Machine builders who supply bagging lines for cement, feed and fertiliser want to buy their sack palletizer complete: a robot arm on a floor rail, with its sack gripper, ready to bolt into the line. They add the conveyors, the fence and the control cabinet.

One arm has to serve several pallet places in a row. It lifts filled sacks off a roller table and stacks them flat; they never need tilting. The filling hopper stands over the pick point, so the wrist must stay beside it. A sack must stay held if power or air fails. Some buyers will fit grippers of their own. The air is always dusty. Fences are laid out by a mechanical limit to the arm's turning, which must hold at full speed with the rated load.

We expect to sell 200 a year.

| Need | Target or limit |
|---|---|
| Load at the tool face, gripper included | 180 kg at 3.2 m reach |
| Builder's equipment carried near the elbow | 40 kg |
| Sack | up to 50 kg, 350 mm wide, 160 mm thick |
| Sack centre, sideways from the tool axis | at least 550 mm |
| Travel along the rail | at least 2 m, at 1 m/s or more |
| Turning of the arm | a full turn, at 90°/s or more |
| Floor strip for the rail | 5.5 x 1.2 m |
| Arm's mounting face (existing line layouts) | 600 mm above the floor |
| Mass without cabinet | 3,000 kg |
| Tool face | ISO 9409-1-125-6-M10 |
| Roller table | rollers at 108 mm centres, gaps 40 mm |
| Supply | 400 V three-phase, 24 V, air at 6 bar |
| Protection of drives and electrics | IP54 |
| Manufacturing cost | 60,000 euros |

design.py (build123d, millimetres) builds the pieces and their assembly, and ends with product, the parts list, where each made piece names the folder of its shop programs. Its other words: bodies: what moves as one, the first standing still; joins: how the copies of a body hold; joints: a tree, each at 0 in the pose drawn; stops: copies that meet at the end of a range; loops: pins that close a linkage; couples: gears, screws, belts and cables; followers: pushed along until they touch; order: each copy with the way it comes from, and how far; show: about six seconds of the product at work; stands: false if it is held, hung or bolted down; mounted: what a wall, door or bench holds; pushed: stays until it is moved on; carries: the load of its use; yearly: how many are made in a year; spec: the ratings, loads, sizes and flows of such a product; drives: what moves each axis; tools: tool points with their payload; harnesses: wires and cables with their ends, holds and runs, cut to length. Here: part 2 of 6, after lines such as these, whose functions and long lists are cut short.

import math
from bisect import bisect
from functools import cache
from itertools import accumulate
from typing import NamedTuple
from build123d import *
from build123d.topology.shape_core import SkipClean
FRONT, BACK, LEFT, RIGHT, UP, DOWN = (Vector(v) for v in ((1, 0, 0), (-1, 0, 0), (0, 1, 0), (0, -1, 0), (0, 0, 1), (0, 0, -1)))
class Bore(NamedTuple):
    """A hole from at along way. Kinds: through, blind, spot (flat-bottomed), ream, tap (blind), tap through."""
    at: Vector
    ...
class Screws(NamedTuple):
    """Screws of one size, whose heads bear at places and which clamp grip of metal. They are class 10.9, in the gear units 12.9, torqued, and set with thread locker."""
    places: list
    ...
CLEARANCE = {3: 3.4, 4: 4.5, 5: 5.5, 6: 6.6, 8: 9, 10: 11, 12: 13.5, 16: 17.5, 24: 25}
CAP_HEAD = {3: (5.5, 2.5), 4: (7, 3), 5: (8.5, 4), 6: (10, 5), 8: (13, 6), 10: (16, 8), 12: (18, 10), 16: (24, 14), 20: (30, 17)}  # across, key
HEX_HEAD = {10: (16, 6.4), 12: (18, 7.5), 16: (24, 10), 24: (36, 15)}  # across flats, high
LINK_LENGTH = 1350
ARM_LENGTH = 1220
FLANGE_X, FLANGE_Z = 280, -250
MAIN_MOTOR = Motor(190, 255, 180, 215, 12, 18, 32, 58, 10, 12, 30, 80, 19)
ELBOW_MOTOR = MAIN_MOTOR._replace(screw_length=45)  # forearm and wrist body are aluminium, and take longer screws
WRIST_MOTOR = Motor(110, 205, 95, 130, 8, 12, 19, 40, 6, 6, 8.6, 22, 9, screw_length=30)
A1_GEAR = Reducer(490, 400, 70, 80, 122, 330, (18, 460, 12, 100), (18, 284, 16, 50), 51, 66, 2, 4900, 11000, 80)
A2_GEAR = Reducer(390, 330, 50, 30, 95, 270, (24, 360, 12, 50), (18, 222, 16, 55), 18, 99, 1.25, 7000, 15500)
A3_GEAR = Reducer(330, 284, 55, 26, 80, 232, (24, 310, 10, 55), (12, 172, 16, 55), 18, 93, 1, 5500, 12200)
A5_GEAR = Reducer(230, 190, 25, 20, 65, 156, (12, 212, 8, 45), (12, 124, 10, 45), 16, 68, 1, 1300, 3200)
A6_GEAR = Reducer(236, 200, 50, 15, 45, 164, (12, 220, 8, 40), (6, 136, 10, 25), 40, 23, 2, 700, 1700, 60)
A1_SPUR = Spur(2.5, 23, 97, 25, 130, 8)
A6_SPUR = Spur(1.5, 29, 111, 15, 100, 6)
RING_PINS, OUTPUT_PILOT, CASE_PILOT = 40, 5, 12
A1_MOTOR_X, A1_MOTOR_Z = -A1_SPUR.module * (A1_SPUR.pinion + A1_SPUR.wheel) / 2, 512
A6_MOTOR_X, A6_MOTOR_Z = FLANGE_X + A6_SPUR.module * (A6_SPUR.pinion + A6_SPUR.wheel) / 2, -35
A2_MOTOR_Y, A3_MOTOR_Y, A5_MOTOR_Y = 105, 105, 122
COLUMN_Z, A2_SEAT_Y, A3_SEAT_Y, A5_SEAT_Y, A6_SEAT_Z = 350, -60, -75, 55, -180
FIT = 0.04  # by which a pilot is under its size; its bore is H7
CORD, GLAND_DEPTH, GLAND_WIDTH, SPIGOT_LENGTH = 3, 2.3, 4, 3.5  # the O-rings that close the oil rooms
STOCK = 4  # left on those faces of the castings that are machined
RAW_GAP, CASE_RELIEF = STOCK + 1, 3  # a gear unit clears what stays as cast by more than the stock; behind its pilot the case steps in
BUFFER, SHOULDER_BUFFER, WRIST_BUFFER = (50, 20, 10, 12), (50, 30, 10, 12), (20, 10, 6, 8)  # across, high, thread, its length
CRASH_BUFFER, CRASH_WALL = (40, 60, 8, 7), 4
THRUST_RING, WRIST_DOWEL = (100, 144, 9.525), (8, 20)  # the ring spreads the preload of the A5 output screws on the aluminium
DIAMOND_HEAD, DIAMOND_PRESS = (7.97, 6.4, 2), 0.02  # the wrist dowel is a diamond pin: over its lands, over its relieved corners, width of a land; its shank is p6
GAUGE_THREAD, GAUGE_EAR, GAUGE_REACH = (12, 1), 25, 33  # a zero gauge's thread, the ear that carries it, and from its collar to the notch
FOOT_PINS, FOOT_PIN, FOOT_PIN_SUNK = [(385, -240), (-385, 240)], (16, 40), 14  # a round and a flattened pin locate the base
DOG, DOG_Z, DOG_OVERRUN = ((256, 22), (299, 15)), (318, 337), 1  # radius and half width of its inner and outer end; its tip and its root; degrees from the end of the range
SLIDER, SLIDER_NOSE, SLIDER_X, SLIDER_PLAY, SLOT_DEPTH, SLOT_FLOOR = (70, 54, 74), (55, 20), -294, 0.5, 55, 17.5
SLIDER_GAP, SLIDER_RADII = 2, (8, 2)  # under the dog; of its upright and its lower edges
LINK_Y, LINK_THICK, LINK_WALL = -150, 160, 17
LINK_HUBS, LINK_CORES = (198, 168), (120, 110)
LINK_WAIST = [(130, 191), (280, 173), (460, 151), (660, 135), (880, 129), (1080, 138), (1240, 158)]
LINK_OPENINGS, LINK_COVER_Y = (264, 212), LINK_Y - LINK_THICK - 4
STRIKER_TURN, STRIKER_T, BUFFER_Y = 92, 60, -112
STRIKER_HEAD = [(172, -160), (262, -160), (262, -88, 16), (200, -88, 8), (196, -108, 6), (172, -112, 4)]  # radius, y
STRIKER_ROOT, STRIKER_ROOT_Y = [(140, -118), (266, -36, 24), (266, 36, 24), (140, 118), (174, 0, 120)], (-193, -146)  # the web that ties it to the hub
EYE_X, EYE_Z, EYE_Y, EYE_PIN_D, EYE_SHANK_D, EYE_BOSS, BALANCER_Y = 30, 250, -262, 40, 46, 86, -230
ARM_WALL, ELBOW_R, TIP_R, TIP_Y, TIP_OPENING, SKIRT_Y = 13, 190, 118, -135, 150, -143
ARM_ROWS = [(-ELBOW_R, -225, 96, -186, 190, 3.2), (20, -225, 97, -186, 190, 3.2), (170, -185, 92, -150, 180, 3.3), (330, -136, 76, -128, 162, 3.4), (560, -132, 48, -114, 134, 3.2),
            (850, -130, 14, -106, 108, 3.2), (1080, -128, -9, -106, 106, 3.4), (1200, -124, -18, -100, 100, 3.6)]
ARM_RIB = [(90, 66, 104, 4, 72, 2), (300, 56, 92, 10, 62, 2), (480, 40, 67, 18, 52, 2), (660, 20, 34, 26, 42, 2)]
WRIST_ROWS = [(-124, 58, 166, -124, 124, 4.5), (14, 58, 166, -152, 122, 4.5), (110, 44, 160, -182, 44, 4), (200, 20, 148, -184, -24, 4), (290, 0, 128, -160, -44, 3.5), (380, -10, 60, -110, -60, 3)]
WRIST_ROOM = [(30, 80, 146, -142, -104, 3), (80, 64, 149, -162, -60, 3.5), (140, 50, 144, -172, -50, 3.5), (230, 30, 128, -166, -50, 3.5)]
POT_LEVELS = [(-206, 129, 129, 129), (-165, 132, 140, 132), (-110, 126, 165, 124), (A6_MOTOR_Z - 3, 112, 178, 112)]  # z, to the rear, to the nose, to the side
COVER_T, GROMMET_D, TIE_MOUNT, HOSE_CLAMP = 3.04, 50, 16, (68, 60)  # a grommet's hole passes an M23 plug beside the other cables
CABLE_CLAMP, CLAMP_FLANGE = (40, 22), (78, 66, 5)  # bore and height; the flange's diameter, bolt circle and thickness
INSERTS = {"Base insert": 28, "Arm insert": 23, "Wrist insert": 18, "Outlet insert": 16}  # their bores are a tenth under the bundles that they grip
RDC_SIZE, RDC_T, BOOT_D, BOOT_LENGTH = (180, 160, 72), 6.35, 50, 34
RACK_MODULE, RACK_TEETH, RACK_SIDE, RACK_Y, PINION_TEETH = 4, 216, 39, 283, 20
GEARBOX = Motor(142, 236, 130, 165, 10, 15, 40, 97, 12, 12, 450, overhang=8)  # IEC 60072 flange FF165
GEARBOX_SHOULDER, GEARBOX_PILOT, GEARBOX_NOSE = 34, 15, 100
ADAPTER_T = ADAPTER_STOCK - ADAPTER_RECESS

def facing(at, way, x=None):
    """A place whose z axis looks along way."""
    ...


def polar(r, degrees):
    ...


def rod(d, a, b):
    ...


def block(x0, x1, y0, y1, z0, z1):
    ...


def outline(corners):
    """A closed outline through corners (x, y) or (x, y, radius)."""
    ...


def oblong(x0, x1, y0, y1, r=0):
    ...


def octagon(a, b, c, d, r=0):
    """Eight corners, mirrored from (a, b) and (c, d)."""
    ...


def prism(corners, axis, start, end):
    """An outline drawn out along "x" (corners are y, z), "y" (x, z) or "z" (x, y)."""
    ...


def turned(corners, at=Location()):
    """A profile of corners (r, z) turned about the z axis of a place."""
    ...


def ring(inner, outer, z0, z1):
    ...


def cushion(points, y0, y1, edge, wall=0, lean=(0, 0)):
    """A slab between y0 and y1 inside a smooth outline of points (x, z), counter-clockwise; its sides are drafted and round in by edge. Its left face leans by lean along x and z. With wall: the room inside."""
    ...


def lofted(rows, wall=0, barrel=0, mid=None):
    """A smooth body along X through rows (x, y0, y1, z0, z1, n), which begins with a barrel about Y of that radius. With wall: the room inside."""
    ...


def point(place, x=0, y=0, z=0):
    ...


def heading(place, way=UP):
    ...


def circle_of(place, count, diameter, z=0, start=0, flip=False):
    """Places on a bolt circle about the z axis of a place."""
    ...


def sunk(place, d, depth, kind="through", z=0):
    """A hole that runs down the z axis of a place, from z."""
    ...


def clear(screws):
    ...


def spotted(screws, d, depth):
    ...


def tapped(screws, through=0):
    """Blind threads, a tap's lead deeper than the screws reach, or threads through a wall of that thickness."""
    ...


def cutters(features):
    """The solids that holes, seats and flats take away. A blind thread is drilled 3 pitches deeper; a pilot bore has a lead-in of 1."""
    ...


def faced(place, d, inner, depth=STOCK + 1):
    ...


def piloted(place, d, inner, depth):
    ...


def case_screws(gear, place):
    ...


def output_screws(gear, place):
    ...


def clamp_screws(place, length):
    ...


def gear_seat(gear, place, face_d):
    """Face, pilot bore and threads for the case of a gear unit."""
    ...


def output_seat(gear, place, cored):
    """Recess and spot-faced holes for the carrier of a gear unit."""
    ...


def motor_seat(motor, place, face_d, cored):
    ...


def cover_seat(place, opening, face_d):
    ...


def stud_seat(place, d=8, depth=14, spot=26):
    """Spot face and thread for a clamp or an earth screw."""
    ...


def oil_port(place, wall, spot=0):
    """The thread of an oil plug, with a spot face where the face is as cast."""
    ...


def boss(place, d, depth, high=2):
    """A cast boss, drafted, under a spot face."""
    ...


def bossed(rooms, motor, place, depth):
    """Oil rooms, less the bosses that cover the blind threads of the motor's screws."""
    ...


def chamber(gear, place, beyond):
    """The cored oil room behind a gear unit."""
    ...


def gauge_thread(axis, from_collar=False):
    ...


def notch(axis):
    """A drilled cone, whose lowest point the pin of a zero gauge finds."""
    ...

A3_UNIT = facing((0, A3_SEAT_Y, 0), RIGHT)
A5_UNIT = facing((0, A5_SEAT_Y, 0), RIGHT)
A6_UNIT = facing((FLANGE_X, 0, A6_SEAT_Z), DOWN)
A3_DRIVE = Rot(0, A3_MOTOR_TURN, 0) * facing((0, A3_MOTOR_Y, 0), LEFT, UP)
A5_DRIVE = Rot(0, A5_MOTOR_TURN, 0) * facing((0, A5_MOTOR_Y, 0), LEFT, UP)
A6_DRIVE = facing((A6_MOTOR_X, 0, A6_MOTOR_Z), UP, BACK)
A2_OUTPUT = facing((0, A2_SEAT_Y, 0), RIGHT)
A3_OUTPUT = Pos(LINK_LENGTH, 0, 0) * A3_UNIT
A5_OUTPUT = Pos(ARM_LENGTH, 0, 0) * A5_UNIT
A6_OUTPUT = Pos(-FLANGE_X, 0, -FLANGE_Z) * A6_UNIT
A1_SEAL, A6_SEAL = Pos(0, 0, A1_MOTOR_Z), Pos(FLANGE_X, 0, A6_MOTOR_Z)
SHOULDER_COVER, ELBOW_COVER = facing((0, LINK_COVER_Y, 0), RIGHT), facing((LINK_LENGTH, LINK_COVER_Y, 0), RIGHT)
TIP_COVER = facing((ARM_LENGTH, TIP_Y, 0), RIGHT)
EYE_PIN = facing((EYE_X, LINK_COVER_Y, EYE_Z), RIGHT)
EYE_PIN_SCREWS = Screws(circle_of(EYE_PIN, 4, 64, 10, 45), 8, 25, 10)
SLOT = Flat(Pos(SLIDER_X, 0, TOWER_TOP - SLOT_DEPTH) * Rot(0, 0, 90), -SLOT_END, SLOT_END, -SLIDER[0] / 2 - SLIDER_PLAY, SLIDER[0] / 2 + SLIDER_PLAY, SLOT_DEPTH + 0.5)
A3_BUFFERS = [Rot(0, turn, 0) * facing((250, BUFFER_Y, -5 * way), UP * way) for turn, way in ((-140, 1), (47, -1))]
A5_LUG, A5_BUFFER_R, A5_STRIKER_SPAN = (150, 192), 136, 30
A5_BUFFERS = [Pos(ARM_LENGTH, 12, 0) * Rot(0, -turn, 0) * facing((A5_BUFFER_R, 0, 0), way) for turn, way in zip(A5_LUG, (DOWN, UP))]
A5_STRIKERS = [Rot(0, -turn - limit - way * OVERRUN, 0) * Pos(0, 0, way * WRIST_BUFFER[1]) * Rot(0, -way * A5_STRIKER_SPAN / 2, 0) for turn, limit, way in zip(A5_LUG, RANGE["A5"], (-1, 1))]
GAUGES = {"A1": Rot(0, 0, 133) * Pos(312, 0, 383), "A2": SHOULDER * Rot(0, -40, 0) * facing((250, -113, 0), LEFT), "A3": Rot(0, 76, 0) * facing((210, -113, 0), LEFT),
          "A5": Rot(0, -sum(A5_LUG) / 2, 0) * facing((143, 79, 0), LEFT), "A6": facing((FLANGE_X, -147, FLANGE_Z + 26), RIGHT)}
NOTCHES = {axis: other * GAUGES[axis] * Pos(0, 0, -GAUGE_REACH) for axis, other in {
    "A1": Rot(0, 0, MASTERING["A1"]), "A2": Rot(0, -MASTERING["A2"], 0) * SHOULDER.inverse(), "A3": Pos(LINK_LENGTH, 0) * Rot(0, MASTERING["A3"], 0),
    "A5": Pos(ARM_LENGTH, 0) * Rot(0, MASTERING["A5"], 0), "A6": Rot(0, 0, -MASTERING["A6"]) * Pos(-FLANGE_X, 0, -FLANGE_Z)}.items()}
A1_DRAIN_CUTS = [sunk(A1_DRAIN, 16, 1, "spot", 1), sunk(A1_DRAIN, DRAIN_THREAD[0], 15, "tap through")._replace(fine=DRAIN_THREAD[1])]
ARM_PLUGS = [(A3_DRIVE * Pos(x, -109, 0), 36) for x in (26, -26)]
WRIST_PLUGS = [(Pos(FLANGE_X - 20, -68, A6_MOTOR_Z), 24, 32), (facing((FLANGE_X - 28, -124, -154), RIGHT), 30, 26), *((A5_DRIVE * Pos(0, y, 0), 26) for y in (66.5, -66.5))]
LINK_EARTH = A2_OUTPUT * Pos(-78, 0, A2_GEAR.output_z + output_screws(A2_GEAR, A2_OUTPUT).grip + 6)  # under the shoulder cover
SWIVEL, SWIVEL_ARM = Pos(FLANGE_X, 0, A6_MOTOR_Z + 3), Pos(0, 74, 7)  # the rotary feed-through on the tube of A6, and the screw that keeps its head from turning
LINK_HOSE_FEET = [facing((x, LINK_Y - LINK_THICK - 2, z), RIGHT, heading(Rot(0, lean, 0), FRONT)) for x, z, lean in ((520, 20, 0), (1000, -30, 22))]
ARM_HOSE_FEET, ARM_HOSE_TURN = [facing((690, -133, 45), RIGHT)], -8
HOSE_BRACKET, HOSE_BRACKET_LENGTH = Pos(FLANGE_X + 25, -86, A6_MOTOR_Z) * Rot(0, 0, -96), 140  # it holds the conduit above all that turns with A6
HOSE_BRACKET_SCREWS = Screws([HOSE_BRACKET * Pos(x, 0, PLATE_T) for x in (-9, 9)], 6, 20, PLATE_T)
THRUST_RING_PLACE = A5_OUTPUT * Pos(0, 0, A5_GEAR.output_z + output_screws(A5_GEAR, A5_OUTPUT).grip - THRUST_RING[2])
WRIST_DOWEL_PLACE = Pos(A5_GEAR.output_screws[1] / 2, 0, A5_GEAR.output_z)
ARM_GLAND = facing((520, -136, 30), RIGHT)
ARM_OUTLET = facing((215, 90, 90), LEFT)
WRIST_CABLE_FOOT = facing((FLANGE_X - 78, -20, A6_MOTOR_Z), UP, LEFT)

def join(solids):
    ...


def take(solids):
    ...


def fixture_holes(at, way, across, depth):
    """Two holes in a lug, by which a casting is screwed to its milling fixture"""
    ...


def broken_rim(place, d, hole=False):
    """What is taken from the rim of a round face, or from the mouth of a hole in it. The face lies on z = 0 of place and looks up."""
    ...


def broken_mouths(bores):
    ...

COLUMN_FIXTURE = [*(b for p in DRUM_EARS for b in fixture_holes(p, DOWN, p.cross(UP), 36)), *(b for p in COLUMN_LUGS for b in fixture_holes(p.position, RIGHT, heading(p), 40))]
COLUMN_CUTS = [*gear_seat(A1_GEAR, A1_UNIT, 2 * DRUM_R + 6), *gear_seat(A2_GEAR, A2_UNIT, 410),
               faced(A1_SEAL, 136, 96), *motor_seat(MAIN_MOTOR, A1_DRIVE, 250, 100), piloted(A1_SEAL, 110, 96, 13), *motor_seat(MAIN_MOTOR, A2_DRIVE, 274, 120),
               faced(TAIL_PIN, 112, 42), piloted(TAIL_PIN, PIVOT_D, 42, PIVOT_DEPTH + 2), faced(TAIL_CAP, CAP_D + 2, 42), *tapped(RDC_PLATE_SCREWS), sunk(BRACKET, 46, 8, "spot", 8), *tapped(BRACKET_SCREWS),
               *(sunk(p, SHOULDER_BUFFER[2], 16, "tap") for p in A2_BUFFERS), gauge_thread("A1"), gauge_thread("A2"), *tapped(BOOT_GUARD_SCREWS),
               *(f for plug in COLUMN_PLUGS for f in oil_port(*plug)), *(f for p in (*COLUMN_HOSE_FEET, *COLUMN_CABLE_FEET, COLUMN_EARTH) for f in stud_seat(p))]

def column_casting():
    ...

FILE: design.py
def make_column():
    casting = column_casting()
    with SkipClean(), BuildPart() as column:
        join(casting)
        take(cutters(COLUMN_FIXTURE + COLUMN_CUTS))
    return column.part


LINK_LUGS = [Pos(LINK_LENGTH + 186, -175, 0), Rot(0, 160, 0) * Pos(214, -175, 0)]  # they hold it on the mill
LINK_FIXTURE = [*fixture_holes(Vector(175, -175, 220), RIGHT, FRONT, 40), *(b for p in LINK_LUGS for b in fixture_holes(p.position, RIGHT, heading(p), 40))]
CORE_HOLE, CORE_HOLE_D, A3_STRIKER = facing((918, LINK_Y, 0), LEFT), 52, Pos(LINK_LENGTH, 0) * Rot(0, -149, 0)
LINK_CUTS = [*output_seat(A2_GEAR, A2_OUTPUT, LINK_CORES[0]), *output_seat(A3_GEAR, A3_OUTPUT, LINK_CORES[1]),
             *cover_seat(SHOULDER_COVER, LINK_OPENINGS[0], LINK_OPENINGS[0] + 50), *cover_seat(ELBOW_COVER, LINK_OPENINGS[1], LINK_OPENINGS[1] + 50),
             faced(EYE_PIN, 96, 0), piloted(EYE_PIN, EYE_SHANK_D, 0, EYE_Y - LINK_COVER_Y + 1), *tapped(EYE_PIN_SCREWS), *(f for p in (*LINK_HOSE_FEET, LINK_EARTH) for f in stud_seat(p)), notch("A2"), notch("A3")]


def link_body(wall=0):
    low, high = LINK_HUBS
    points = [*(polar(low, a) for a in range(90, 271, 30)), *((x, -z) for x, z in LINK_WAIST),
              *((LINK_LENGTH + x, z) for x, z in (polar(high, a) for a in range(-90, 91, 30))), *LINK_WAIST[::-1]]
    return cushion(points, LINK_Y - LINK_THICK, LINK_Y, 34, wall)


@cache
def link_casting():
    with SkipClean(), BuildPart() as link:
        join(link_body())
        join(prism([(-70, 150), (EYE_X - 52, EYE_Z + 56, 50), (EYE_X + 48, EYE_Z + 56, 50), (190, 140)], "y", LINK_COVER_Y + 8, EYE_Y))  # lug of the counterbalance
        join(boss(EYE_PIN, EYE_BOSS, 12, STOCK))
        join(prism([(120, 160), (150, 240, 24), (200, 240, 24), (240, 150)], "y", -215, -175))  # lifting ear
        join([p * prism([(-46, -50), (22, -18, 16), (22, 18, 16), (-46, 50)], "y", -40, 0) for p in LINK_LUGS])
        join([Rot(0, -STRIKER_TURN, 0) * part for part in (prism(STRIKER_ROOT, "y", *STRIKER_ROOT_Y), prism(STRIKER_HEAD, "z", -STRIKER_T / 2, STRIKER_T / 2))])  # strikes the A2 buffers
        join(A3_STRIKER * prism([(215, -190), (230, -146, 20), (232, -90, 10), (268, -90, 18), (290, -190)], "z", -16, 16))  # strikes the A3 buffers
        join(A3_STRIKER * prism([(-164, 0), (-141, 0), (-141, 24, 20), (-152, 96), (-164, 96)], "x", 232, 268))  # its gusset
        join([boss(NOTCHES[axis], 26, 12, 0) for axis in ("A2", "A3")])
        take(link_body(LINK_WALL))
        for gear, hub, cover, opening, cored in zip((A2_GEAR, A3_GEAR), (A2_OUTPUT, A3_OUTPUT), (SHOULDER_COVER, ELBOW_COVER), LINK_OPENINGS, LINK_CORES):
            inside, screws_r = gear.output_z + output_screws(gear, hub).grip + 3, gear.output_screws[1] / 2
            join(turned([(0, gear.output_z), (screws_r + 40, gear.output_z), (screws_r + 20, inside), (0, inside)], hub))
            join(turned([(0, STOCK), (opening / 2 + 20, STOCK), (opening / 2 + 22, -12), (opening / 2 + 18, -22), (0, -22)], cover))
            take([rod(opening, point(cover, z=10), point(cover, z=-40)), rod(cored, point(hub, z=gear.output_z - 20), point(hub, z=inside + 10))])
        join([boss(p, 22, 26) for p in (*LINK_HOSE_FEET, LINK_EARTH)])
        take(rod(CORE_HOLE_D, point(CORE_HOLE, z=5), point(CORE_HOLE, z=-30)))
    return link.part


def make_link_arm():
    casting = link_casting()
    with SkipClean(), BuildPart() as link:
        join(casting)
        take(cutters(LINK_FIXTURE + LINK_CUTS))
        take([*(broken_rim(cover, opening + 41) for cover, opening in zip((SHOULDER_COVER, ELBOW_COVER), LINK_OPENINGS)), broken_rim(EYE_PIN, EYE_BOSS + 1), *broken_mouths(LINK_FIXTURE)])
    return link.part


ARM_FIXTURE = [*fixture_holes(Vector(-82, -88, 212), RIGHT, FRONT, 36), *fixture_holes(Vector(ARM_LENGTH, -30, 134), RIGHT, FRONT, 30),
               *fixture_holes(point(A3_BUFFERS[1], 2, -26, -28), RIGHT, heading(A3_BUFFERS[1]), 52)]
THRUST_RING_SEAT = faced(THRUST_RING_PLACE, THRUST_RING[1] + 2, 80)
ARM_CUTS = [*gear_seat(A3_GEAR, A3_UNIT, A3_GEAR.flange_d + 4), *motor_seat(ELBOW_MOTOR, A3_DRIVE, 290, 120), output_seat(A5_GEAR, A5_OUTPUT, 80)[0],
            THRUST_RING_SEAT, *clear(output_screws(A5_GEAR, A5_OUTPUT)), sunk(A5_OUTPUT * WRIST_DOWEL_PLACE * Rot(180, 0, 0), WRIST_DOWEL[0], WRIST_DOWEL[1] / 2 + 1, "ream"),
            *cover_seat(TIP_COVER, TIP_OPENING, TIP_OPENING + 50), *(sunk(p, BUFFER[2], 16, "tap") for p in A3_BUFFERS), *(sunk(p, 6, 10, "tap") for p in A5_BUFFERS),
            *(f for plug in ARM_PLUGS for f in oil_port(*plug)), *(f for p in ARM_HOSE_FEET for f in stud_seat(p)),
            *(f for p in (ARM_GLAND, ARM_OUTLET) for f in (sunk(p, CLAMP_FLANGE[0] + 2, 8, "spot", 8), sunk(p, GROMMET_D, 40), *tapped(clamp_screws(p, 16)))), gauge_thread("A3"), notch("A5")]


@cache
def arm_casting():
    motor_face, tip = A3_SEAT_Y - A3_MOTOR_Y, A5_GEAR.output_z - OUTPUT_PILOT
    (upper, lower), middle = A5_LUG, sum(A5_LUG) / 2
    with SkipClean(), BuildPart() as room:
        join(lofted(ARM_ROWS, ARM_WALL, ELBOW_R, 0))
        split(bisect_by=Plane.XZ.offset(-SKIRT_Y - ARM_WALL), keep=Keep.BOTTOM)
        take(block(-ELBOW_R, 112, SKIRT_Y, -43, -ELBOW_R, ELBOW_R))
    with SkipClean(), BuildPart() as arm:
        join(lofted(ARM_ROWS, 0, ELBOW_R, 0))
        split(bisect_by=Plane.XZ.offset(-SKIRT_Y), keep=Keep.BOTTOM)
        join(lofted(ARM_RIB))
        join(turned([(0, tip), (TIP_R, tip, 5), (TIP_R, A5_SEAT_Y - TIP_Y - 4, 16), (0, A5_SEAT_Y - TIP_Y - 4)], A5_OUTPUT))
        join(prism([(-135, 110), (-100, 236, 16), (-62, 240, 10), (-40, 160)], "y", -124, -88))  # lug for added loads
        join([p * prism([(-75, 0), (28, 0, 3), (24, -34, 24), (-75, -70)], "y", -26, 26) for p in A3_BUFFERS])
        join(Pos(ARM_LENGTH, 0) * prism([polar(121, upper), polar(151, upper), (*polar(160, middle), 140), polar(151, lower), polar(121, lower), (*polar(129, middle), 110)], "y", -45, 24))  # lug of the A5 buffers
        join(Pos(ARM_LENGTH, 0) * prism([(-34, 100), (-14, 150, 12), (14, 150, 12), (34, 100)], "y", -60, -30))  # lug that holds it on the mill
        join([GAUGES["A3"] * prism([(-45, -30), (14, -13, 12), (14, 13, 12), (-45, 30)], "z", -GAUGE_EAR, 0), boss(NOTCHES["A5"], 18, 26, 0)])  # ear of the A3 gauge, post of the A5 notch
        take(room.part)
        join(turned([(0, A3_SEAT_Y - SKIRT_Y - 6), (179, A3_SEAT_Y - SKIRT_Y - 6), (181, -30), (167, -47), (156, -62), (136, motor_face + 30), (110, motor_face + 16), (0, motor_face + 16)], A3_UNIT))
        join(A3_DRIVE * Solid.make_loft([Pos(0, 0, z) * outline(oblong(-w, w, -w - 24, w, r)).outer_wire() for z, w, r in ((-48, 120, 70), (STOCK, 103, 44))]))
        join(turned([(0, tip + 2), (TIP_R - 6, tip + 2), (TIP_R - 6, tip + 30), (0, tip + 30)], A5_OUTPUT))
        join(boss(TIP_COVER, TIP_OPENING + 40, 22, STOCK))
        join([boss(ARM_GLAND, CLAMP_FLANGE[0] + 6, 22), boss(ARM_OUTLET, CLAMP_FLANGE[0] + 6, 30), *(boss(p, 22, 28) for p in ARM_HOSE_FEET)])
        take(turned([(0, STOCK), (A3_GEAR.flange_d / 2 + 4, STOCK), (A3_GEAR.flange_d / 2 + 7, 90), (0, 90)], A3_UNIT))  # inside of the skirt
        take(bossed([chamber(A3_GEAR, A3_UNIT, [(123, motor_face + 30, 6), (60, motor_face + 30), (60, motor_face - 10), (0, motor_face - 10)])], ELBOW_MOTOR, A3_DRIVE, 44))
        take(turned([(0, tip - 10), (40, tip - 10), (40, tip + 29), (TIP_R - 14, tip + 29, 8), (TIP_R - 14, A5_SEAT_Y - TIP_Y - 23, 8), (TIP_OPENING / 2, A5_SEAT_Y - TIP_Y - 23),
                    (TIP_OPENING / 2, A5_SEAT_Y - TIP_Y + 10), (0, A5_SEAT_Y - TIP_Y + 10)], A5_OUTPUT))
        take([rod(GROMMET_D - 2 * STOCK, point(p, z=5), point(p, z=-40)) for p in (ARM_GLAND, ARM_OUTLET)])  # both cable holes are cored: they carry the elbow end of the long core
    return arm.part


def make_forearm():
    casting = arm_casting()
    with SkipClean(), BuildPart() as arm:
        join(casting)
        take(cutters(ARM_FIXTURE + ARM_CUTS))
        take([broken_rim(TIP_COVER, TIP_OPENING + 40.6), *(broken_rim(p * Pos(0, 0, 2), CLAMP_FLANGE[0] + 2, hole=True) for p in (ARM_GLAND, ARM_OUTLET)), *broken_mouths(ARM_FIXTURE)])
    return arm.part


WRIST_CUTS = [*gear_seat(A5_GEAR, A5_UNIT, A5_GEAR.flange_d + 8), *gear_seat(A6_GEAR, A6_UNIT, A6_GEAR.flange_d + 2), *motor_seat(WRIST_MOTOR, A5_DRIVE, 156, 60),
              faced(A6_SEAL, 116, 76), *motor_seat(WRIST_MOTOR, A6_DRIVE, 166, 60), piloted(A6_SEAL, 90, 76, 11),
              *(f for plug in WRIST_PLUGS for f in oil_port(*plug)), *stud_seat(WRIST_CABLE_FOOT, 8, 13, 32), sunk(HOSE_BRACKET, 42, 8, "spot", 8), *tapped(HOSE_BRACKET_SCREWS),
              *stud_seat(SWIVEL * SWIVEL_ARM, 8, 16), gauge_thread("A5"), gauge_thread("A6", from_collar=True)]


def pot_body():
    """The housing of the A6 gear: round below, with a nose for the motor above."""
    levels = [Wire(Edge.make_spline([Vector(FLANGE_X + c * (nose if c > 0 else rear), s * side, z) for c, s in (polar(1, a) for a in range(-180, 180, 20))], periodic=True, parameters=list(range(19))))
              for z, rear, nose, side in POT_LEVELS]
    return Solid.make_loft(levels)

@cache
def wrist_casting():
    motor_face, deck = A5_SEAT_Y - A5_MOTOR_Y, A6_SEAT_Z - A6_MOTOR_Z
    with SkipClean(), BuildPart() as wrist:
        join(lofted(WRIST_ROWS, barrel=124))
        take(lofted(WRIST_ROOM))
        take(prism([(106, -80), (106, 26, 10), (176, -34, 10), (176, -80)], "y", 66, 114))
        join(pot_body())
        join(turned([(0, STOCK), (116, STOCK), (117, -42), (100, -54), (0, -54)], A5_UNIT))
        join([p * prism([polar(r, side * A5_STRIKER_SPAN / 2) for r, side in ((104, -1), (149, -1), (149, 0), (149, 1), (104, 1))], "y", 0, 76) for p in A5_STRIKERS])  # they strike the A5 buffers
        join(GAUGES["A5"] * prism([(-40, -28), (14, -13, 12), (14, 13, 12), (-40, 28)], "z", -GAUGE_EAR, 0))  # ear of the A5 gauge
        join(GAUGES["A6"] * prism([(-14, -GAUGE_EAR), (75, -GAUGE_EAR), (24, 0, 10), (-14, 0, 4)], "x", -14, 14))  # ear of the A6 gauge
        join(boss(SWIVEL * SWIVEL_ARM, 22, 16))
        join([A6_DRIVE * prism(oblong(-57, 57, -57, 57, 10), "z", -20, STOCK), boss(A6_SEAL, 106, 10, STOCK), boss(WRIST_PLUGS[0][0], 26, 10), boss(WRIST_CABLE_FOOT, 26, 10), boss(HOSE_BRACKET, 34, 18)])
        take(turned([(0, STOCK), (80, STOCK), (90, 70), (0, 70)], A5_DRIVE))  # pocket of the A5 motor
        take(prism([(-10, 150), (20, 20, 30), (150, -30), (260, -30), (260, 150)], "y", A5_MOTOR_Y + 7, 200))  # its hood is open to the front
        take(turned([(0, STOCK), (A5_GEAR.flange_d / 2 + 5, STOCK), (A5_GEAR.flange_d / 2 + 8, 60), (0, 60)], A5_UNIT))
        take(bossed([chamber(A5_GEAR, A5_UNIT, [(84, motor_face + 24, 6), (30, motor_face + 24), (30, motor_face - 10), (0, motor_face - 10)])], WRIST_MOTOR, A5_DRIVE, 30))
        take(turned([(0, STOCK), (A6_GEAR.flange_d / 2 + 3.5, STOCK), (A6_GEAR.flange_d / 2 + 4.5, 40), (0, 40)], A6_UNIT))  # inside of the skirt
        take(bossed([chamber(A6_GEAR, A6_UNIT, [(108, -75, 20), (98, deck + 22, 8), (38, deck + 22), (38, deck - 10), (0, deck - 10)]),
                     turned([(0, -95), (22, -95, 10), (48, -60, 10), (54, -23, 8), (30, -23), (30, 10), (0, 10)], A6_DRIVE)], WRIST_MOTOR, A6_DRIVE, 29))  # with the room of the A6 pinion
        take(rod(36, (95, 105, -130), (80, 105, -200)))  # core hole
    return wrist.part


def make_wrist_body():
    casting = wrist_casting()
    with SkipClean(), BuildPart() as wrist:
        join(casting)
        take(cutters(WRIST_CUTS))
    return wrist.part


# ---------------------------------------------------------------- Standard parts

ON_FLOOR = (Align.CENTER, Align.CENTER, Align.MIN)


@cache
def make_screw(standard, d, length):
    with BuildPart() as screw:
        add(turned([(0, -length), (d / 2 - 0.5, -length), (d / 2, 0.5 - length), (d / 2, 0), (0, 0)]))
        if standard == "ISO4017":
            with BuildSketch():
                RegularPolygon(HEX_HEAD[d][0] / 2, 6, major_radius=False)
            extrude(amount=HEX_HEAD[d][1])
        else:
            across, key, high = (*CAP_HEAD[d], d) if standard == "ISO4762" else (1.75 * d, d - 2, 0.55 * d)
            crown = 0.1 * d if standard == "ISO4762" else 0.45 * d
            add(turned([(0, 0), (across / 2, 0), (across / 2, high - crown), (across / 2 - crown, high), (0, high)]))
            with BuildSketch(Plane.XY.offset(high)):
                RegularPolygon(key / 2, 6, major_radius=False)
            extrude(amount=-0.55 * high, mode=Mode.SUBTRACT)
    return screw.part


def make_nut(d, flats, high, collar=0):
    with BuildPart() as nut:
        with BuildSketch():
            RegularPolygon(flats / 2, 6, major_radius=False)
            Circle(d / 2, mode=Mode.SUBTRACT)
        extrude(amount=high)
        if collar:
            add(ring(d, flats - 0.6, high, high + collar))  # nylon insert
    return nut.part


def make_o_ring(outside):
    with BuildPart() as o_ring:
        Torus((outside - CORD) / 2, CORD / 2)
    return o_ring.part


def make_ring(bore, outside, thickness):
    with BuildPart() as washer:
        with BuildSketch():
            Circle(outside / 2)
            if bore:
                Circle(bore / 2, mode=Mode.SUBTRACT)
        extrude(amount=thickness)
    return washer.part


def make_shaft_seal(bore, outside, width):
    """As sold: the lip is 1.6 under the shaft and the jacket 0.3 over the bore."""
    with BuildPart() as seal:
        a, b = bore / 2 - 0.8, outside / 2 + 0.15
        with BuildSketch(Plane.XZ):
            add(outline([(a + 1, 0), (a, 2 - width), (a + 1, -width), (a + 3, -width), (a + 3, -2.5), (b - 2.5, -2.5), (b - 2.5, -width), (b, -width), (b, 0)]))
        revolve()
    return seal.part


def make_buffer(d, high, thread, length):
    with BuildPart() as buffer:
        Cylinder(d / 2, high, align=ON_FLOOR)
        fillet(buffer.edges().group_by(Axis.Z)[-1], d / 5)
        add(rod(thread, (0, 0, 0), (0, 0, -length)))
    return buffer.part


def make_oil_plug(d=16, length=12, collar=21):
    with BuildPart() as plug:
        add(turned([(0, -length), (d / 2, -length), (d / 2, 0), (collar / 2, 0), (collar / 2, 3), (0, 3)]))
        with BuildSketch(Plane.XY.offset(3)):
            RegularPolygon(d / 4, 6, major_radius=False)
        extrude(amount=0.5 - d / 2, mode=Mode.SUBTRACT)
    return plug.part


def make_gauge_cartridge():
    """The mastering tool takes the place of its cap and presses the sprung pin into the notch."""
    r, tip = GAUGE_THREAD[0] / 2, 4 - GAUGE_REACH
    with BuildPart() as gauge:
        add(turned([(0, tip), (2, tip + 2), (2, -GAUGE_EAR), (r, -GAUGE_EAR), (r, 4), (7.5, 4), (7.5, 14, 2), (0, 14)]))
        with BuildSketch():
            RegularPolygon(8.5, 6, major_radius=False)
        extrude(amount=4)
    return gauge.part


def make_foot_pin(flats=0):
    """With flats, its head bears only across its x axis, and its shank is ground to p6."""
    r, length = FOOT_PIN[0] / 2, FOOT_PIN[1]
    with BuildPart() as pin:
        Cylinder(r, length, align=ON_FLOOR)
        chamfer(pin.edges().filter_by(GeomType.CIRCLE), 1.6)
        if flats:
            add(rod(2 * r + 0.03, (0, 0, 2), (0, 0, FOOT_PIN_SUNK - 1)))
            with Locations([(side * (flats / 2 + r), 0, FOOT_PIN_SUNK) for side in (1, -1)]):
                Box(2 * r, 2 * r, length, align=ON_FLOOR, mode=Mode.SUBTRACT)
    return pin.part


def make_wrist_dowel():
    """The pilot centres the A5 carrier, and this pin only clocks it: its head is relieved along x, toward the axis."""
    (d, length), (head, relieved_to, land) = WRIST_DOWEL, DIAMOND_HEAD
    r, edge = head / 2, math.sqrt(head ** 2 - land ** 2) / 2
    with BuildPart() as pin:
        with BuildSketch(Plane.XZ):
            add(outline([(0, 0), (r - 0.8, 0), (r, 0.8), (r, length / 2), ((d + DIAMOND_PRESS) / 2, length / 2), ((d + DIAMOND_PRESS) / 2, length - 0.8), (r - 0.8, length), (0, length)]))
        revolve()
        with BuildSketch():
            with PolarLocations(0, 2):
                add(outline([(land / 2, d), (land / 2, edge), (relieved_to / 2, 0), (land / 2, -edge), (land / 2, -d), (d, -d), (d, d)]))
        extrude(amount=length / 2, mode=Mode.SUBTRACT)
    return pin.part


def standoff_thread(d, high):
    return [sunk(Pos(0, 0, high), d, 2 * d + 1, "tap through")]


def make_standoff(d, flats, high):
    with BuildPart() as standoff:
        with BuildSketch():
            RegularPolygon(flats / 2, 6, major_radius=False)
        extrude(amount=high)
        add(rod(d, (0, 0, 0), (0, 0, -6)))
        take(cutters(standoff_thread(d, high)))
    return standoff.part


SWIVEL_LENGTH, SWIVEL_THREAD = SWIVEL.position.Z - FLANGE_Z + 20, (A6_GEAR.hollow, 16, 1.5)
SWIVEL_INLETS, SWIVEL_OUTLETS = [facing((x, -44, 30), RIGHT) for x in (-13, 13)], [facing((0, y, -SWIVEL_LENGTH - 12), DOWN) for y in (-13, 13)]  # air, then cable


def make_swivel_rotor():
    r, long = SWIVEL_THREAD[0] / 2, SWIVEL_THREAD[1]
    with BuildPart() as rotor:
        add(turned([(0, -SWIVEL_LENGTH), (25, -SWIVEL_LENGTH, 1), (25, -long), (r, -long), (r, 0), (0, 0)]))
        with BuildSketch():
            RegularPolygon(r + 5, 6, major_radius=False)
        extrude(amount=10)
        add([rod(d, p.position, point(p, z=-12)) for d, p in zip((20, 12), SWIVEL_OUTLETS)])
        take(turned([(0, -150), (20, -150), (20, -10), (15, -10), (15, 10), (0, 10)]))
    return rotor.part


def make_swivel_head():
    """Its spindle carries the slip rings and the air passage; the forked arm takes the torque of the seals."""
    arm = SWIVEL_ARM.position
    with BuildPart() as head:
        add(turned([(0, -149.9), (19.95, -149.9), (19.95, -10.1), (14.95, -10.1), (14.95, 11), (35, 11), (35, 48, 4), (0, 48)]))
        add([prism(oblong(-11, 11, 0, arm.Y + 12, 4), "z", arm.Z + 6, arm.Z + 12), *(rod(d, p.position, point(p, z=-24)) for d, p in zip((20, 12), SWIVEL_INLETS))])
        take(prism(oblong(-5.1, 5.1, arm.Y - 8, arm.Y + 20, 5), "z", 0, 30))
    return head.part


def make_clamp(bore, high, length=12):
    """A hinged hose clamp on a stud; the hose runs along its x axis."""
    with BuildPart() as clamp:
        add(turned([(0, -length), (4, -length), (4, 0), (0, 0)]))
        with BuildSketch():
            RegularPolygon(8.5, 6, major_radius=False)
        extrude(amount=high - bore / 2)
        with BuildSketch(Plane.YZ):
            with Locations((0, high)):
                Circle(bore / 2 + 5)
                Rectangle(bore + 22, 9)
        extrude(amount=11, both=True)
        take(rod(bore, (-20, 0, high), (20, 0, high)))
    return clamp.part


def make_tie_mount(thread, length):
    """A saddle for a cable tie, on a stud; the cables run along its x axis."""
    with BuildPart() as mount:
        add([rod(thread, (0, 0, -length), (0, 0, 0)), prism(oblong(-10, 10, -7, 7, 3), "z", 0, TIE_MOUNT)])
        take(block(-5, 5, -7, 7, TIE_MOUNT - 6, TIE_MOUNT - 3))
    return mount.part


def make_grommet(bore):
    """Its barb is squeezed in the wall."""
    r = GROMMET_D / 2
    with BuildPart() as grommet:
        with BuildSketch(Plane.XZ):
            add(outline([(bore / 2, -12, 1), (r - 1, -12), (r + 0.7, -5), (r, -5), (r, 0), (r + 4, 0), (r + 4, 6, 3), (bore / 2, 6, 2)]))
        revolve()
    return grommet.part


def make_core_plug():
    r = CORE_HOLE_D / 2
    return make_turned([(0, 0), (r - 4, 0), (r - 4, -12), (r - 1, -12), (r + 0.7, -6), (r - 1, -6), (r - 1, 0), (r + 2, 0), (r + 2, 2, 1), (0, 2)])


def make_screw_cap():
    """Its peg is squeezed in the screw's socket."""
    r = CAP_HEAD[TAIL_SCREW.d][1] / 2
    return make_turned([(0, -7), (r - 1, -7), (r + 0.3, -5), (r + 0.3, 0), (16, 0), (15, 1.5), (0, 2)])


def make_cable_clamp():
    """Two screws draw its halves shut on the rubber insert."""
    (bore, high), (flange, _, thick) = CABLE_CLAMP, CLAMP_FLANGE
    ear, z = bore / 2 + 8, (high + thick) / 2
    with BuildPart() as clamp:
        Cylinder(flange / 2, thick, align=ON_FLOOR)
        with BuildSketch():
            Circle(bore / 2 + 4)
            RectangleRounded(2 * ear + 12, 16, 2)
        extrude(amount=high)
        take([rod(bore, DOWN, UP * high), block(-flange, flange, -0.5, 0.5, 0, high), *cutters(clear(clamp_screws(Location(), 0)))])
        add([rod(d, (x, y0, z), (x, y1, z)) for x in (-ear, ear) for d, y0, y1 in ((5, -8, 8), (8.5, 8, 13))])
    return clamp.part


def make_insert(piece):
    """Its skirt lines the hole in the wall."""
    r, neck, high, skirt = INSERTS[piece] / 2, CABLE_CLAMP[0] / 2 + 0.3, CABLE_CLAMP[1], GROMMET_D / 2 - 0.5
    return make_turned([(skirt - 3, -12), (skirt, -12), (skirt, 0), (neck, 0), (neck, high), (r + 3, high), (r, high - 6), (r, 0)])


def make_crash_buffer():
    d, high, thread, length = CRASH_BUFFER
    r = d / 2
    return make_turned([(0, -length), (thread / 2, -length), (thread / 2, 0), (r, 0), (r, high, 1), (r - CRASH_WALL, high), (r - CRASH_WALL, 3), (0, 3)])


def make_cable_boot():
    r, neck = BOOT_D / 2, 8 - BOOT_LENGTH
    return make_turned([(9, -BOOT_LENGTH), (11.5, -BOOT_LENGTH), (11.5, neck - 2), (r - 1, -12), (r + 0.7, 0), (r, 0), (r, RDC_T), (r + 4, RDC_T), (r + 4, RDC_T + 2), (r - 2.5, RDC_T + 2), (r - 2.5, -10), (9, neck)])


# ---------------------------------------------------------------- Servomotors (bought

SHAFT_SHOULDER, END_WASHER, KEY_ROOM = 6, 6, 0.3
MOTOR_STATOR, MOTOR_REAR_BEARING, MOTOR_BRAKE, MOTOR_RESOLVER = (0.12, 0.56), 0.59, (0.68, 0.82), (0.85, 0.94)  # shares of the length


def motor_bearing(motor):
    return {32: (40, 80, 18), 19: (25, 47, 12)}[motor.shaft]


def motor_sockets(motor, tilt=0):
    """Power socket, then resolver socket; their mouths look along their x axes."""
    way = Vector(0, *polar(1, tilt - 90))
    return [facing((motor.side / 2 - 2, 0, share * motor.length), FRONT, way) for share in (0.5, 0.72)]


def keyed_shaft(motor, shoulder=SHAFT_SHOULDER):
    """A shaft end with its parallel key (DIN 6885) and tapped centre."""
    r, tip = motor.shaft / 2 - 0.01, -motor.shaft_length
    shaft = turned([(0, tip), (r - 1, tip), (r, tip + 1), (r, -shoulder), (0, -shoulder)]) + block(0, motor.key_top, 0.01 - motor.key / 2, motor.key / 2 - 0.01, tip + 3, -shoulder - 3)
    return shaft - cutters(shaft_thread(motor))


def shaft_thread(motor):
    return [Bore(Vector(0, 0, -motor.shaft_length), UP, motor.end_screw, 2.5 * motor.end_screw, "tap")]


def socket_threads(motor):
    return [sunk(p, 16, 8, "tap through") for p in motor_sockets(motor)]


def make_motor_housing(motor, ribs=0, square_cap=False):
    half, length, spigot = motor.side / 2 - 2, motor.length, (motor.spigot - FIT) / 2
    notch = motor.bolt_circle / 2 / math.sqrt(2) - CAP_HEAD[motor.screw][0] / 2 - 3
    bore, outside, width = motor_bearing(motor)
    sections = [(0.86, 1)] if ribs else [(0.58, 1), (0.64, -1), (0.655, 3), (0.79, 0), *[(0.8, 2), (0.94, 0)] * square_cap]  # where each ends, as a share of the length, and its inset
    with BuildPart() as housing:
        with BuildSketch():
            RectangleRounded(motor.side, motor.side, round(0.12 * motor.side))
            with PolarLocations(motor.bolt_circle / 2, 4, 45):
                Circle(CLEARANCE[motor.screw] / 2, mode=Mode.SUBTRACT)
        extrude(amount=motor.flange)
        for z0, (share, inset) in zip([motor.flange, *(share * length for share, _ in sections)], sections):
            with BuildSketch(Plane.XY.offset(z0)) as frame:
                Rectangle(2 * (half - inset), 2 * (half - inset))
                with GridLocations(2 * notch + 80, 2 * notch + 80, 2, 2):
                    RectangleRounded(80, 80, motor.screw, mode=Mode.SUBTRACT)
                if ribs:
                    with PolarLocations(half, 4), GridLocations(0, 2 * notch / ribs, 1, ribs - 1):
                        Rectangle(12, 6, mode=Mode.SUBTRACT)
            extrude(amount=share * length - z0)
        add(prism(octagon(0.48 * half, half - 3, half - 3, 0.48 * half, half / 3), "z", 0.79 * length, length - 5))
        chamfer(housing.edges().group_by(Axis.Z)[-1], half / 9)
        add([rod(0.8 * half, (0, 0, length - 6), (0, 0, length)), turned([(0, -SPIGOT_LENGTH), (spigot - 0.5, -SPIGOT_LENGTH), (spigot, 0.5 - SPIGOT_LENGTH), (spigot, 0), (0, 0)])])
        add([rod(28, p.position, point(p, z=-10)) for p in motor_sockets(motor)])
        add([p * ring(0.04 * half, 0.11 * half, -1, 3) for p in circle_of(Location(), 4, 1.56 * half, length - 5, 45)])  # screw heads of the cap
        rear = MOTOR_REAR_BEARING * length
        take(turned([(0, -4), (bore / 2 + 0.05, -4), (bore / 2 + 0.05, 4), (outside / 2, 4), (outside / 2, 4 + width), (0.4 * motor.side, 4 + width), (0.4 * motor.side, rear), (outside / 2, rear),
                     (outside / 2, MOTOR_BRAKE[0] * length), (0.34 * motor.side, MOTOR_BRAKE[0] * length), (0.34 * motor.side, MOTOR_BRAKE[1] * length), (26, MOTOR_BRAKE[1] * length),
                     (26, MOTOR_RESOLVER[1] * length), (0, MOTOR_RESOLVER[1] * length)]))
        take(cutters(socket_threads(motor)))
    return housing.part


def make_motor_rotor(motor):
    bore, _, width = motor_bearing(motor)
    r, magnets, rear = bore / 2 - 0.02, 0.24 * motor.side, MOTOR_REAR_BEARING * motor.length - 0.05
    z0, z1 = (share * motor.length for share in MOTOR_STATOR)
    with BuildPart() as rotor:
        with BuildSketch(Plane.XZ):
            add(outline([(0, -SHAFT_SHOULDER), (r, -SHAFT_SHOULDER), (r, 4.05 + width), (r + 3, 4.05 + width), (r + 3, z0 + 12), (magnets, z0 + 12), (magnets, z1 - 12), (r + 3, z1 - 12), (r + 3, rear),
                         (r, rear), (r, MOTOR_BRAKE[1] * motor.length), (9, MOTOR_BRAKE[1] * motor.length), (9, MOTOR_RESOLVER[1] * motor.length - 1), (0, MOTOR_RESOLVER[1] * motor.length - 1)]))
        revolve()
        add(keyed_shaft(motor))
    return rotor.part


def make_motor_stator(motor):
    a, b = 0.24 * motor.side + 1, 0.4 * motor.side
    z0, z1 = (share * motor.length for share in MOTOR_STATOR)
    with BuildPart() as stator:
        with BuildSketch(Plane.XY.offset(z0 + 12)):
            Circle(b)
            Circle(a, mode=Mode.SUBTRACT)
            with PolarLocations(a, 12):
                Rectangle(6, 3, mode=Mode.SUBTRACT)  # slots
        extrude(amount=z1 - z0 - 24)
        add(turned(oblong(a + 4, b - 3, z0, z1, 4)))  # winding
    return stator.part


def make_motor_brake(motor):
    z0, z1 = (share * motor.length for share in MOTOR_BRAKE)
    with BuildPart() as brake:
        add(ring(motor_bearing(motor)[0] + 0.4, 0.68 * motor.side, z0, z1))
        take([ring(0.58 * motor.side, motor.side, z, z + 2) for z in (z0 + 4, z0 + 10)])  # friction disc and air gap
    return brake.part


def make_motor_resolver(motor):
    return make_turned(oblong(9.2, 26, *(share * motor.length for share in MOTOR_RESOLVER)))


def make_end_washer(motor):
    return make_ring(motor.end_screw + 0.5, motor.shaft + 10, END_WASHER)


def make_motor_socket():
    with BuildPart() as socket:
        add(turned([(0, -7), (8, -7), (8, 0), (13.5, 0), (13.5, 34, 9), (0, 34)]))
        add(rod(23, (0, 0, 20), (30, 0, 20)))
        take(facing((18, 0, 20), FRONT) * ring(16, 20, 0, 12))
    return socket.part


def toothed(module, teeth, backlash):
    """An involute spur gear's outline, with a tooth on +x."""
    pitch_r, angle = module * teeth / 2, math.radians(20)
    base_r, tip_r, root_r = pitch_r * math.cos(angle), pitch_r + module, pitch_r - 1.25 * module
    involute = lambda a: math.tan(a) - a
    half = lambda r: math.degrees((math.pi * module / 2 - backlash) / (2 * pitch_r) + involute(angle) - involute(math.acos(min(base_r / r, 1))))
    start, edges = max(base_r, root_r), []
    foot = root_r + 0.45 * module * (start > root_r + 0.5 * module and module > 3)  # coarse pinions have filleted roots
    for k in range(teeth):
        at = lambda r, side, n=k: Vector(*polar(r, 360 * n / teeth + side * half(r)))
        for side in (-1, 1):
            edges.append(Edge.make_three_point_arc(*(at(r, side) for r in (start, (start + tip_r) / 2, tip_r))))
            if start > foot:
                edges.append(Edge.make_line(at(foot, side), at(start, side)))
        floor = (at(root_r, 0, k + 0.42), at(root_r, 0, k + 0.58)) if foot > root_r else (at(foot, 1), at(foot, -1, k + 1))
        edges += [Edge.make_line(at(tip_r, -1), at(tip_r, 1)), Edge.make_line(*floor)]
        if foot > root_r:
            edges += [Edge.make_three_point_arc(at(foot, side, n), at(root_r + 0.13 * module, 0, n + 0.33 * side), end) for side, n, end in zip((1, -1), (k, k + 1), floor)]
    return Face(Wire(edges))


def keyway(motor, z0, z1):
    return block(0, motor.key_top + KEY_ROOM, -motor.key / 2, motor.key / 2, z0, z1)


def pinion_blank(motor, module, teeth, width, shoulder=SHAFT_SHOULDER):
    """Steps (diameter, z from, z to) of a pinion's blank, as it sits on its shaft."""
    tip = -motor.shaft_length - motor.overhang
    return [(module * (teeth + 2), tip, tip + width), (math.floor(module * (teeth - 3)), tip + width, -shoulder)]


def make_pinion(motor, module, teeth, width, shoulder=SHAFT_SHOULDER):
    (_, tip, _), (hub, neck, top) = pinion_blank(motor, module, teeth, width, shoulder)
    with BuildPart() as pinion:
        with BuildSketch(Plane.XY.offset(tip)):
            add(toothed(module, teeth, 0.06 * module))
        extrude(amount=width)
        add(rod(hub, (0, 0, neck), (0, 0, top)))
        take([*cutters([piloted(Pos(0, 0, top), motor.shaft, 0, top - tip)]), keyway(motor, tip, top)])
    return pinion.part


A1_PINION = (MAIN_MOTOR, A1_SPUR.module, A1_SPUR.pinion, A1_SPUR.width + 4)
A6_PINION = (WRIST_MOTOR, A6_SPUR.module, A6_SPUR.pinion, A6_SPUR.width + 4)
TRACK_PINION = (GEARBOX, RACK_MODULE, PINION_TEETH, RACK_SIDE + 4, GEARBOX_SHOULDER)
A1_WHEEL_Z = A1_MOTOR_Z - MAIN_MOTOR.shaft_length - MAIN_MOTOR.overhang + 2 - COLUMN_Z
A6_WHEEL_Z = A6_MOTOR_Z - WRIST_MOTOR.shaft_length - WRIST_MOTOR.overhang + 2 - A6_SEAT_Z


def wheel_screws(spur):
    grip = spur.width - spur.screw - 1
    return Screws(circle_of(Location(), 6, spur.bolt_circle, grip), spur.screw, {8: 25, 6: 16}[spur.screw], grip)


def wheel_cuts(spur):
    screws = wheel_screws(spur)
    return [*spotted(screws, CAP_HEAD[spur.screw][0] + 2, spur.screw + 1), *clear(screws)]


def make_wheel(gear, spur):
    with BuildPart() as wheel:
        with BuildSketch():
            add(toothed(spur.module, spur.wheel, 0.06 * spur.module))
        extrude(amount=spur.width)
        take(cutters([piloted(Rot(180, 0, 0), gear.hollow + 20, 0, spur.width), *wheel_cuts(spur)]))
    return wheel.part


def make_a1_pinion():
    return make_pinion(*A1_PINION)


def make_a6_pinion():
    return make_pinion(*A6_PINION)


def make_track_pinion():
    return make_pinion(*TRACK_PINION)


def make_a1_wheel():
    return make_wheel(A1_GEAR, A1_SPUR)


def make_a6_wheel():
    return make_wheel(A6_GEAR, A6_SPUR)


PLANETS, REAR_PLATE, BEARINGS, DISCS, OUTPUT_PLATE = (0.1, 0.19), (0.21, 0.4), (0.25, 0.68), (0.41, 0.54), 0.67  # shares of a unit's height
BEARING_WIDTH, DISC_WIDTH = 0.14, 0.12
CASE_BORE, PIN_CIRCLE, CARRIER, PIN, DISC_HOLE, CRANK = 0.93, 0.88, 0.78, 0.03, 0.13, 0.07  # shares of its radius
OIL_WINDOWS, OIL_WINDOW_CIRCLE, OIL_WINDOW = 12, 0.8, 0.1  # they open the input end of a case to its oil room: count, and shares of its radius


def throw(gear):
    return gear.r(0.012)


def span(gear, share):
    return round(share * (gear.z(1) - gear.z(0)), 1)


def journal(gear):
    return gear.hollow + 32 if gear.hollow else round(gear.pilot_d / 8 + 14)


def make_gear_case(gear):
    r, bore, lid = (gear.pilot_d - FIT) / 2, gear.r(CASE_BORE), journal(gear) / 2 + 0.03
    z0, z1 = gear.z(BEARINGS[0]) + span(gear, BEARING_WIDTH), gear.z(BEARINGS[1])
    count, rear = gear.case_screws[0], gear.pilot_d / 2 - CASE_RELIEF
    with BuildPart() as case:
        with BuildSketch(Plane.XZ):
            add(outline([(lid, -gear.sunk), (rear - 1, -gear.sunk), (rear, 1 - gear.sunk), (rear, -CASE_PILOT - 2), (r, 1 - CASE_PILOT), (r, 0),
                         (gear.flange_d / 2 - 1, 0), (gear.flange_d / 2, 1), (gear.flange_d / 2, gear.flange), (r, gear.flange), (r, gear.z(1)),
                         (bore, gear.z(1)), (bore, z1), (gear.r(PIN_CIRCLE), z1), (gear.r(PIN_CIRCLE), z0), (bore, z0), (bore, gear.z(0.08)), (lid, gear.z(0.08))]))
        revolve()
        with BuildSketch(Plane.XY.offset(z0)):
            with PolarLocations(gear.r(PIN_CIRCLE), RING_PINS):
                Circle(gear.r(PIN))
        extrude(amount=z1 - z0)
        with BuildSketch(Plane.XY.offset(-gear.sunk)):
            with PolarLocations(gear.r(OIL_WINDOW_CIRCLE), OIL_WINDOWS):
                Circle(gear.r(OIL_WINDOW))
        extrude(amount=gear.sunk + gear.z(0.08), mode=Mode.SUBTRACT)
        take([*cutters(clear(case_screws(gear, Location()))), ring(gear.pilot_d - 2 * GLAND_DEPTH, gear.flange_d, (-CASE_PILOT - GLAND_WIDTH) / 2, (GLAND_WIDTH - CASE_PILOT) / 2)])
        if gear is A1_GEAR:
            take(cutters(A1_DRAIN_CUTS))
            with BuildSketch(Plane.XY.offset(gear.flange / 2)):
                with PolarLocations(gear.flange_d / 2, count, 180 / count):
                    RectangleRounded(56, 36, 8)  # notches between the screws
            extrude(amount=gear.flange / 2, mode=Mode.SUBTRACT)
    return case.part


def make_gear_carrier(gear):
    r, out, hole = gear.r(CARRIER), (gear.output_d - FIT) / 2, gear.hollow / 2
    z0, z1 = gear.z(BEARINGS[0]) - 0.05, gear.z(BEARINGS[1]) + span(gear, BEARING_WIDTH) + 0.05
    with BuildPart() as carrier:
        with BuildSketch(Plane.XZ):
            add(outline([(hole or 5.05, gear.z(REAR_PLATE[0])), (out, gear.z(REAR_PLATE[0])), (out, z0), (r, z0), (r, gear.z(REAR_PLATE[1])), (hole or 5.05, gear.z(REAR_PLATE[1]))]))
            add(outline([(hole, gear.z(OUTPUT_PLATE)), (r, gear.z(OUTPUT_PLATE)), (r, z1), (out, z1), (out, gear.output_z - 1), (out - 1, gear.output_z), (hole, gear.output_z)]))
        revolve()
        with BuildSketch(Plane.XY.offset(gear.z(REAR_PLATE[1]))):
            with PolarLocations(gear.crank_r, 3, 60):
                Circle(gear.r(DISC_HOLE) - throw(gear) - 0.5)  # posts
        extrude(amount=gear.z(OUTPUT_PLATE) - gear.z(REAR_PLATE[1]))
        with BuildSketch(Plane.XY.offset(gear.z(REAR_PLATE[0]))):
            with PolarLocations(gear.crank_r, 3):
                Circle(gear.r(CRANK) + 0.03)
        extrude(amount=span(gear, 0.56), mode=Mode.SUBTRACT)
        if gear.hollow:
            reach = A1_MOTOR_Z - COLUMN_Z if gear is A1_GEAR else A6_MOTOR_Z - A6_SEAT_Z
            add(turned([(hole, -reach - 3, 2 * (gear is A1_GEAR)), (hole + 5, -reach - 3, 2), (hole + 5, gear.z(0.8)), (hole, gear.z(0.8))]))  # cable tube
        take(cutters(tapped(output_screws(gear, Location()))))
        if gear is A5_GEAR:
            take(cutters([sunk(WRIST_DOWEL_PLACE, WRIST_DOWEL[0], WRIST_DOWEL[1] / 2)]))
    return carrier.part


def make_main_bearing(gear):
    a, b, width = gear.r(CARRIER) + 0.02, gear.r(CASE_BORE), span(gear, BEARING_WIDTH)
    with BuildPart() as bearing:
        add(ring(2 * a, 2 * b, 0, width))
        take([ring(1.4 * a + 0.6 * b, 0.6 * a + 1.4 * b, z - width / 4, z + width / 4) for z in (0, width)])
    return bearing.part


def make_gear_o_ring(gear):
    return make_o_ring(gear.pilot_d + CORD - GLAND_DEPTH)


def make_gear_seal(gear):
    return make_shaft_seal(gear.output_d, 2 * gear.r(CASE_BORE), round(span(gear, 0.1)))


def make_crankshaft(gear):
    with BuildPart() as crank:
        with BuildSketch(Plane.XY.offset(gear.z(PLANETS[0]))):
            add(toothed(gear.module, gear.planet_teeth, 0.1), rotation=180 + 180 / gear.planet_teeth)
        extrude(amount=span(gear, PLANETS[1] - PLANETS[0]))
        add(rod(2 * gear.r(CRANK), (0, 0, gear.z(PLANETS[0])), (0, 0, gear.z(0.76))))
        for side, z0, z1 in ((1, gear.z(REAR_PLATE[1]) + 0.1, gear.z(DISCS[1]) - 0.1), (-1, gear.z(DISCS[1]) - 0.1, gear.z(OUTPUT_PLATE) - 0.1)):
            add(rod(2 * gear.r(DISC_HOLE) - 0.06, (side * throw(gear), 0, z0), (side * throw(gear), 0, z1)))  # eccentric with its needle cage
    return crank.part


def make_cycloid_disc(gear):
    circle, e, points = gear.r(PIN_CIRCLE), throw(gear), []
    for k in range(8 * (RING_PINS - 1)):
        t = 45 * k / (RING_PINS - 1)
        normal = (Vector(*polar(circle, t)) - Vector(*polar(e * RING_PINS, RING_PINS * t))).normalized()
        points.append(Vector(*polar(circle, t)) - Vector(*polar(e, RING_PINS * t)) - normal * (gear.r(PIN) + 0.15))
    with BuildPart() as disc:
        with BuildSketch():
            add(Face(Wire([Edge.make_three_point_arc(points[k - 2], points[k - 1], points[k]) for k in range(1, len(points), 2)])))
            Circle(gear.hollow / 2 + 9, mode=Mode.SUBTRACT)
            with PolarLocations(gear.crank_r, 6):
                Circle(gear.r(DISC_HOLE), mode=Mode.SUBTRACT)
        extrude(amount=span(gear, DISC_WIDTH))
    return disc.part


def make_input_shaft(gear, motor, motor_z):
    """The sun of a gear unit, with a keyed sleeve for the motor's shaft."""
    with BuildPart() as shaft:
        with BuildSketch(Plane.XY.offset(gear.z(0.09))):
            add(toothed(gear.module, gear.sun_teeth, 0.1))
        extrude(amount=gear.z(REAR_PLATE[0]) - gear.z(0.09) - 0.1)
        add([rod(10, (0, 0, gear.z(0.1)), (0, 0, gear.z(0.3))), rod(journal(gear), (0, 0, motor_z + SHAFT_SHOULDER), (0, 0, gear.z(0.09)))])
        take([rod(motor.shaft, (0, 0, motor_z), (0, 0, motor_z + motor.shaft_length + 2)), keyway(motor, motor_z, motor_z + motor.shaft_length)])
    return shaft.part


def sun_threads(spur, wheel_z):
    screws = wheel_screws(spur)
    return tapped(screws._replace(places=[Pos(0, 0, -wheel_z) * Rot(180, 0, 0) * p for p in screws.places]))


def make_hollow_sun(gear, spur, wheel_z):
    with BuildPart() as sun:
        with BuildSketch(Plane.XY.offset(gear.z(0.09))):
            add(toothed(gear.module, gear.sun_teeth, 0.1))
        extrude(amount=gear.z(REAR_PLATE[0]) - gear.z(0.09) - 0.1)
        pilot, flange, neck = gear.hollow / 2 + 10 - FIT / 2, spur.bolt_circle / 2 + spur.screw + 2, journal(gear) / 2
        add(turned([(0, -wheel_z - 10), (pilot, -wheel_z - 10), (pilot, -wheel_z), (flange, -wheel_z), (flange, 20 - wheel_z), (neck + 3, 20 - wheel_z), (neck + 3, -gear.sunk - 0.1), (neck, -gear.sunk - 0.1),
                    (neck, gear.z(0.08) + 0.1), (neck + 3, gear.z(0.08) + 0.1), (neck + 3, gear.z(0.09)), (0, gear.z(0.09))]))
        take([rod(gear.hollow + 11, (0, 0, -200), (0, 0, 0)), *cutters(sun_threads(spur, wheel_z))])
    return sun.part


# ISO 9409-1-125-6-M10 face: spigot 160 h8, recess 80 H7 and pin 10 H7, with a bore for the feed-through
TOOL_CIRCLE, TOOL_SPIGOT, TOOL_RECESS, TOOL_STEP = 125, 160, 80, 8
TOOL_SCREWS = Screws(circle_of(Rot(180, 0, 0), 6, TOOL_CIRCLE, ADAPTER_T, 15), 10, 30, ADAPTER_T)
TOOL_DOWEL = Pos(*polar(TOOL_CIRCLE / 2, 15))
TOOL_FLANGE_T = A6_SEAT_Z - A6_GEAR.output_z - FLANGE_Z
TOOL_MOUTH = [(A6_GEAR.hollow / 2, TOOL_STEP), (TOOL_RECESS / 2, TOOL_STEP), (TOOL_RECESS / 2, 1), (TOOL_RECESS / 2 + 1, 0)]
TOOL_NOSE = [(TOOL_SPIGOT / 2 - 0.5, 0), ((TOOL_SPIGOT - FIT) / 2, 0.5), ((TOOL_SPIGOT - FIT) / 2, TOOL_STEP), (113, TOOL_STEP), (114, TOOL_STEP + 1)]
TOOL_FLANGE = [(114, 42), (113, 43), (102, 43), (102, TOOL_FLANGE_T + OUTPUT_PILOT), (A6_GEAR.output_d / 2 + 1, TOOL_FLANGE_T + OUTPUT_PILOT),
               (A6_GEAR.output_d / 2, TOOL_FLANGE_T + OUTPUT_PILOT - 1), (A6_GEAR.output_d / 2, TOOL_FLANGE_T), (A6_GEAR.hollow / 2, TOOL_FLANGE_T)]
FLANGE_SCREWS = output_screws(A6_GEAR, A6_OUTPUT)
TOOL_FLANGE_CUTS = [*spotted(FLANGE_SCREWS, 18, TOOL_FLANGE_T - FLANGE_SCREWS.grip), *clear(FLANGE_SCREWS), *tapped(TOOL_SCREWS, TOOL_FLANGE_T), Bore(TOOL_DOWEL.position, UP, 10, TOOL_FLANGE_T, "ream"), notch("A6")]


def make_turned(profile, cuts=()):
    with BuildPart() as piece:
        with BuildSketch(Plane.XZ):
            add(outline(profile))
        revolve()
        if cuts:
            take(cutters(cuts))
    return piece.part


def make_tool_flange():
    return make_turned(TOOL_MOUTH + TOOL_NOSE + TOOL_FLANGE, TOOL_FLANGE_CUTS)


THRUST_RING_CUTS = [sunk(THRUST_RING_PLACE.inverse() * p, CLEARANCE[A5_GEAR.output_screws[2]], THRUST_RING[2]) for p in output_screws(A5_GEAR, A5_OUTPUT).places]


def make_thrust_ring():
    bore, outside, thickness = THRUST_RING
    return make_plate(outside, thickness, cuts=[Bore(Vector(), UP, bore, thickness), *THRUST_RING_CUTS])

# ---------------------------------------------------------------- Trailing stop and coil tray of A1

CHEEK_TOP, LAND_TOP, NOSE_X = DOG_Z[0] - SLIDER_GAP - SLOT.at.Z, SLOT_DEPTH - SLIDER_PLAY, SLIDER[0] / 2 - SLIDER_NOSE[0]
